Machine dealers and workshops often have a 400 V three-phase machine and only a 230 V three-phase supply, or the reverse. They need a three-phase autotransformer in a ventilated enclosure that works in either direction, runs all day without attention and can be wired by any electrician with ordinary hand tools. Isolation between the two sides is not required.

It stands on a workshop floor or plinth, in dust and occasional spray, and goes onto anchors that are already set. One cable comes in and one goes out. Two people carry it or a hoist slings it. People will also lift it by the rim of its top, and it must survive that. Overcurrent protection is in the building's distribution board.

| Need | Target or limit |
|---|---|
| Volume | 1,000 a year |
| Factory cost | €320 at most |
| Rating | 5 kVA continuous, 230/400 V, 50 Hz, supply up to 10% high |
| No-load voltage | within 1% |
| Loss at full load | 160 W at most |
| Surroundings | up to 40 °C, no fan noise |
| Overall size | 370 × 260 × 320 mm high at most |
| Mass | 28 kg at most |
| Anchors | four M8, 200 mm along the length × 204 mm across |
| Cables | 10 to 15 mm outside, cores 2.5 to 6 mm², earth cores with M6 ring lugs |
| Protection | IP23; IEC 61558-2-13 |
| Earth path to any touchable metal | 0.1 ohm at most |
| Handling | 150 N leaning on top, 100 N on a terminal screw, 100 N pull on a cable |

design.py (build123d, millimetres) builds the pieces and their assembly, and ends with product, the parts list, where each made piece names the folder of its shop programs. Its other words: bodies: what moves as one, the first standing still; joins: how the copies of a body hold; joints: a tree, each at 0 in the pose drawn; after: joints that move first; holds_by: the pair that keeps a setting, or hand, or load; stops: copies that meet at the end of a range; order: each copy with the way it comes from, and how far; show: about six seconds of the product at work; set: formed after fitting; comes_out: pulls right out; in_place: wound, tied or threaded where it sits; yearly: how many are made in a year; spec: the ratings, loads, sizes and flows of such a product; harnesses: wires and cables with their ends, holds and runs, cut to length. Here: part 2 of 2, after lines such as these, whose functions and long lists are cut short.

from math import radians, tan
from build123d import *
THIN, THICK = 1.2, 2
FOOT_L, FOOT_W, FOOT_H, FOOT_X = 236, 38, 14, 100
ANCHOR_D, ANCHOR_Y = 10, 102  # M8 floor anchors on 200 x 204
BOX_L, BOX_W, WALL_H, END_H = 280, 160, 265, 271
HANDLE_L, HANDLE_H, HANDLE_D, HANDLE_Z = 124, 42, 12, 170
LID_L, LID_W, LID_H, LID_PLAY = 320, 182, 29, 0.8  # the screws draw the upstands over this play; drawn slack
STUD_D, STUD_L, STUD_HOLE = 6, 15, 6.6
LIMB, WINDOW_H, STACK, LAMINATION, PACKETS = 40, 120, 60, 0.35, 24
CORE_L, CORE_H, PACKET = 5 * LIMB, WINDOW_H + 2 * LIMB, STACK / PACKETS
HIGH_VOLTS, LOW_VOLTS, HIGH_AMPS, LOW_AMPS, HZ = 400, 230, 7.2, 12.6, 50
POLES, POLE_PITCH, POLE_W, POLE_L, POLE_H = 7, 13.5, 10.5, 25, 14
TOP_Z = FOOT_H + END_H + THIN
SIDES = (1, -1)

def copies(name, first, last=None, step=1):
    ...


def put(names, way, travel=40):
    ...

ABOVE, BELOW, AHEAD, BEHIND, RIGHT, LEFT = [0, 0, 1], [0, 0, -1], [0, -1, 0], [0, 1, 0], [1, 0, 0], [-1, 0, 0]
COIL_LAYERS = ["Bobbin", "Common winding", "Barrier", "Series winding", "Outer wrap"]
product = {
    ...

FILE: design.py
    "order": [
        {"group": "active part", "steps": [
            {"put": copies("Bobbin", 1, 3)},
            *[{"put": copies(layer, 1, 3), "in_place": "wound"} for layer in COIL_LAYERS[1:]],
            put(copies("Core E packet", 1, PACKETS, 2), BELOW, CORE_H),
            put(copies("Core E packet", 2, PACKETS, 2), ABOVE, CORE_H),
            put(copies("Core I packet", 1, PACKETS, 2), ABOVE, 60),
            put(copies("Core I packet", 2, PACKETS, 2), BELOW, 60),
            put(copies("Coil wedge", 1, 6), ABOVE, 80), put(copies("Coil wedge", 7, 12), BELOW, 80),
            # the plate under the upper clamp is scraped bare, which earths the core
            put(copies("Clamp angle", 1, 2), AHEAD), put(["Clamp angle-3"], BEHIND),
            put(copies("Insulating sleeve", 1, 6), AHEAD, 90),  # each follows a pointed drift that lines up the plates
            put(copies("Head washer", 1, 6), AHEAD),
            put(copies("Core bolt", 1, 6), AHEAD, 120),
            put(copies("Yoke washer", 1, 3), BEHIND),
            *[put(copies(name, 1, 6), BEHIND) for name in ("Insulating washer", "Wide washer", "Conical lock washer", "Core nut")],
            # here core and coils are impregnated and baked as one, leads on and flanges masked; listed by piece
            # each ring lug comes crimped to its lead; put on alone
            *[put([name], BELOW, 30) for name in ("Toothed lock washer-5", "Ring lug-1", "Ring lug-2", "Earth stud-1")],
            *[put([name], ABOVE) for name in ("Toothed lock washer-1", "Nut-1", "Earth washer-1", "Earth washer-2",
                                              "Toothed lock washer-2", "Nut-2")],
            put(["Shelf-1"], ABOVE),
            put(["Terminal strip-1", *copies("Terminal", 1, POLES)], ABOVE),
            put(copies("Strip screw", 1, 2), ABOVE),
            put(["Lead guide-1"], BELOW, 10),
            put(copies("Small lock washer", 1, 2), BELOW, 30),
            put(copies("Strip nut", 1, 2), BELOW, 30),
            put(["Label-1"], ABOVE)]},
        {"group": "floor", "steps": [{"put": ["Floor-1"]}, put(["Earth weld stud-1"], ABOVE)]},
        {"group": "back", "steps": [{"put": ["Back wall-1"]}, put(["Earth weld stud-2"], AHEAD)]},
        {"group": "lid", "steps": [{"put": ["Lid-1"]}, put(["Earth tab-1"], BELOW)]},
        {"group": "shell", "steps": [
            {"put": ["Front wall-1"]},
            put(copies("End wall", 1, 2), BEHIND), put(["Handle-1"], RIGHT), put(["Handle-2"], LEFT),
            put(["@back"], BEHIND),  # then welded round a jig, and coated
            put(["Rating plate-1"], BEHIND),
            put(copies("Plate rivet", 1, 4), BEHIND),
            put(["Cable gland-1", "Gland seal-1", "Gland reducer-1"], RIGHT), put(["Gland locknut-1"], LEFT),
            put(["Cable gland-2", "Gland seal-2", "Gland reducer-2"], LEFT), put(["Gland locknut-2"], RIGHT)]},
        {"put": copies("Foot", 1, 2)},
        put(copies("Foot stud", 1, 4), BELOW),
        put(["@floor"], ABOVE),
        put(["@active part"], ABOVE),
        *[{"put": copies(name, i, 4, 2), "path": [[0, 0, STUD_L], [0, 80 * s, 0]]}
          for name in ("Mounting lock washer", "Mounting nut") for i, s in enumerate(SIDES, 1)],
        *[put([name], ABOVE, CORE_H) for name in ("Ring lug-3", "Toothed lock washer-3", "Nut-3")],
        put(["@shell"], ABOVE, TOP_Z),
        *[put(copies(name, i, i + 1), way) for name, i, way in [
            ("Wall rivet", 1, AHEAD), ("Wall rivet", 3, BEHIND), ("End rivet", 1, RIGHT), ("End rivet", 3, LEFT)]],
        *[{"put": [name], "path": [[0, -25, 0], [0, 0, 80]]}
          for name in ("Ring lug-4", "Ring lug-5", "Toothed lock washer-4", "Nut-4")],
        put(["@lid"], ABOVE),
        put(["Lid screw-1"], RIGHT), put(["Lid screw-2"], LEFT),
    ],
    # No fuse inside: the installer fits a D-curve breaker, 16 A at 230 V or 10 A at 400 V, and overload protection
    "spec": {
        "volts": HIGH_VOLTS, "amps": LOW_AMPS, "hz": HZ, "watts": 5000, "ka": 0.6, "watts_lost": 140, "cooling": "AN",
        "ip": "IP23", "grams": 26000, "size": [BOX_L + 2 * HANDLE_H, FOOT_L, TOP_Z],
        # It is carried by the handles or under the floor's ends, or slung from the feet's holes; a lift by the lid must hold too
        "loads": [
            *[{"on": name, "newtons": 128, "way": ABOVE, "at": [s * x, 0, z]} for i, s in enumerate(SIDES, 1)
              for name, x, z in ((f"Handle-{i}", BOX_L / 2 + HANDLE_H - HANDLE_D / 2, FOOT_H + HANDLE_Z - HANDLE_D / 2),
                                 ("Floor-1", BOX_L / 2 - 10, FOOT_H), ("Lid-1", (LID_L - THIN) / 2, TOP_Z - LID_H))],
            # a hand leaning on the lid, a screwdriver on the strip, a pull on a cable
            {"on": "Lid-1", "newtons": 150, "way": BELOW}, {"on": "Terminal strip-1", "newtons": 100, "way": BELOW},
            {"on": "Cable gland-1", "newtons": 100, "way": RIGHT}],
        "mates": [["End wall-1", "gland hole M25"], ["End wall-2", "gland hole M25"], ["Cable gland-1", "gland M25"],
                  ["Cable gland-2", "gland M25"], ["Earth stud-1", "stud M6"],
                  *[[name, f"holes {2 * ANCHOR_Y}"] for name in copies("Foot", 1, 2)]],
    },
}
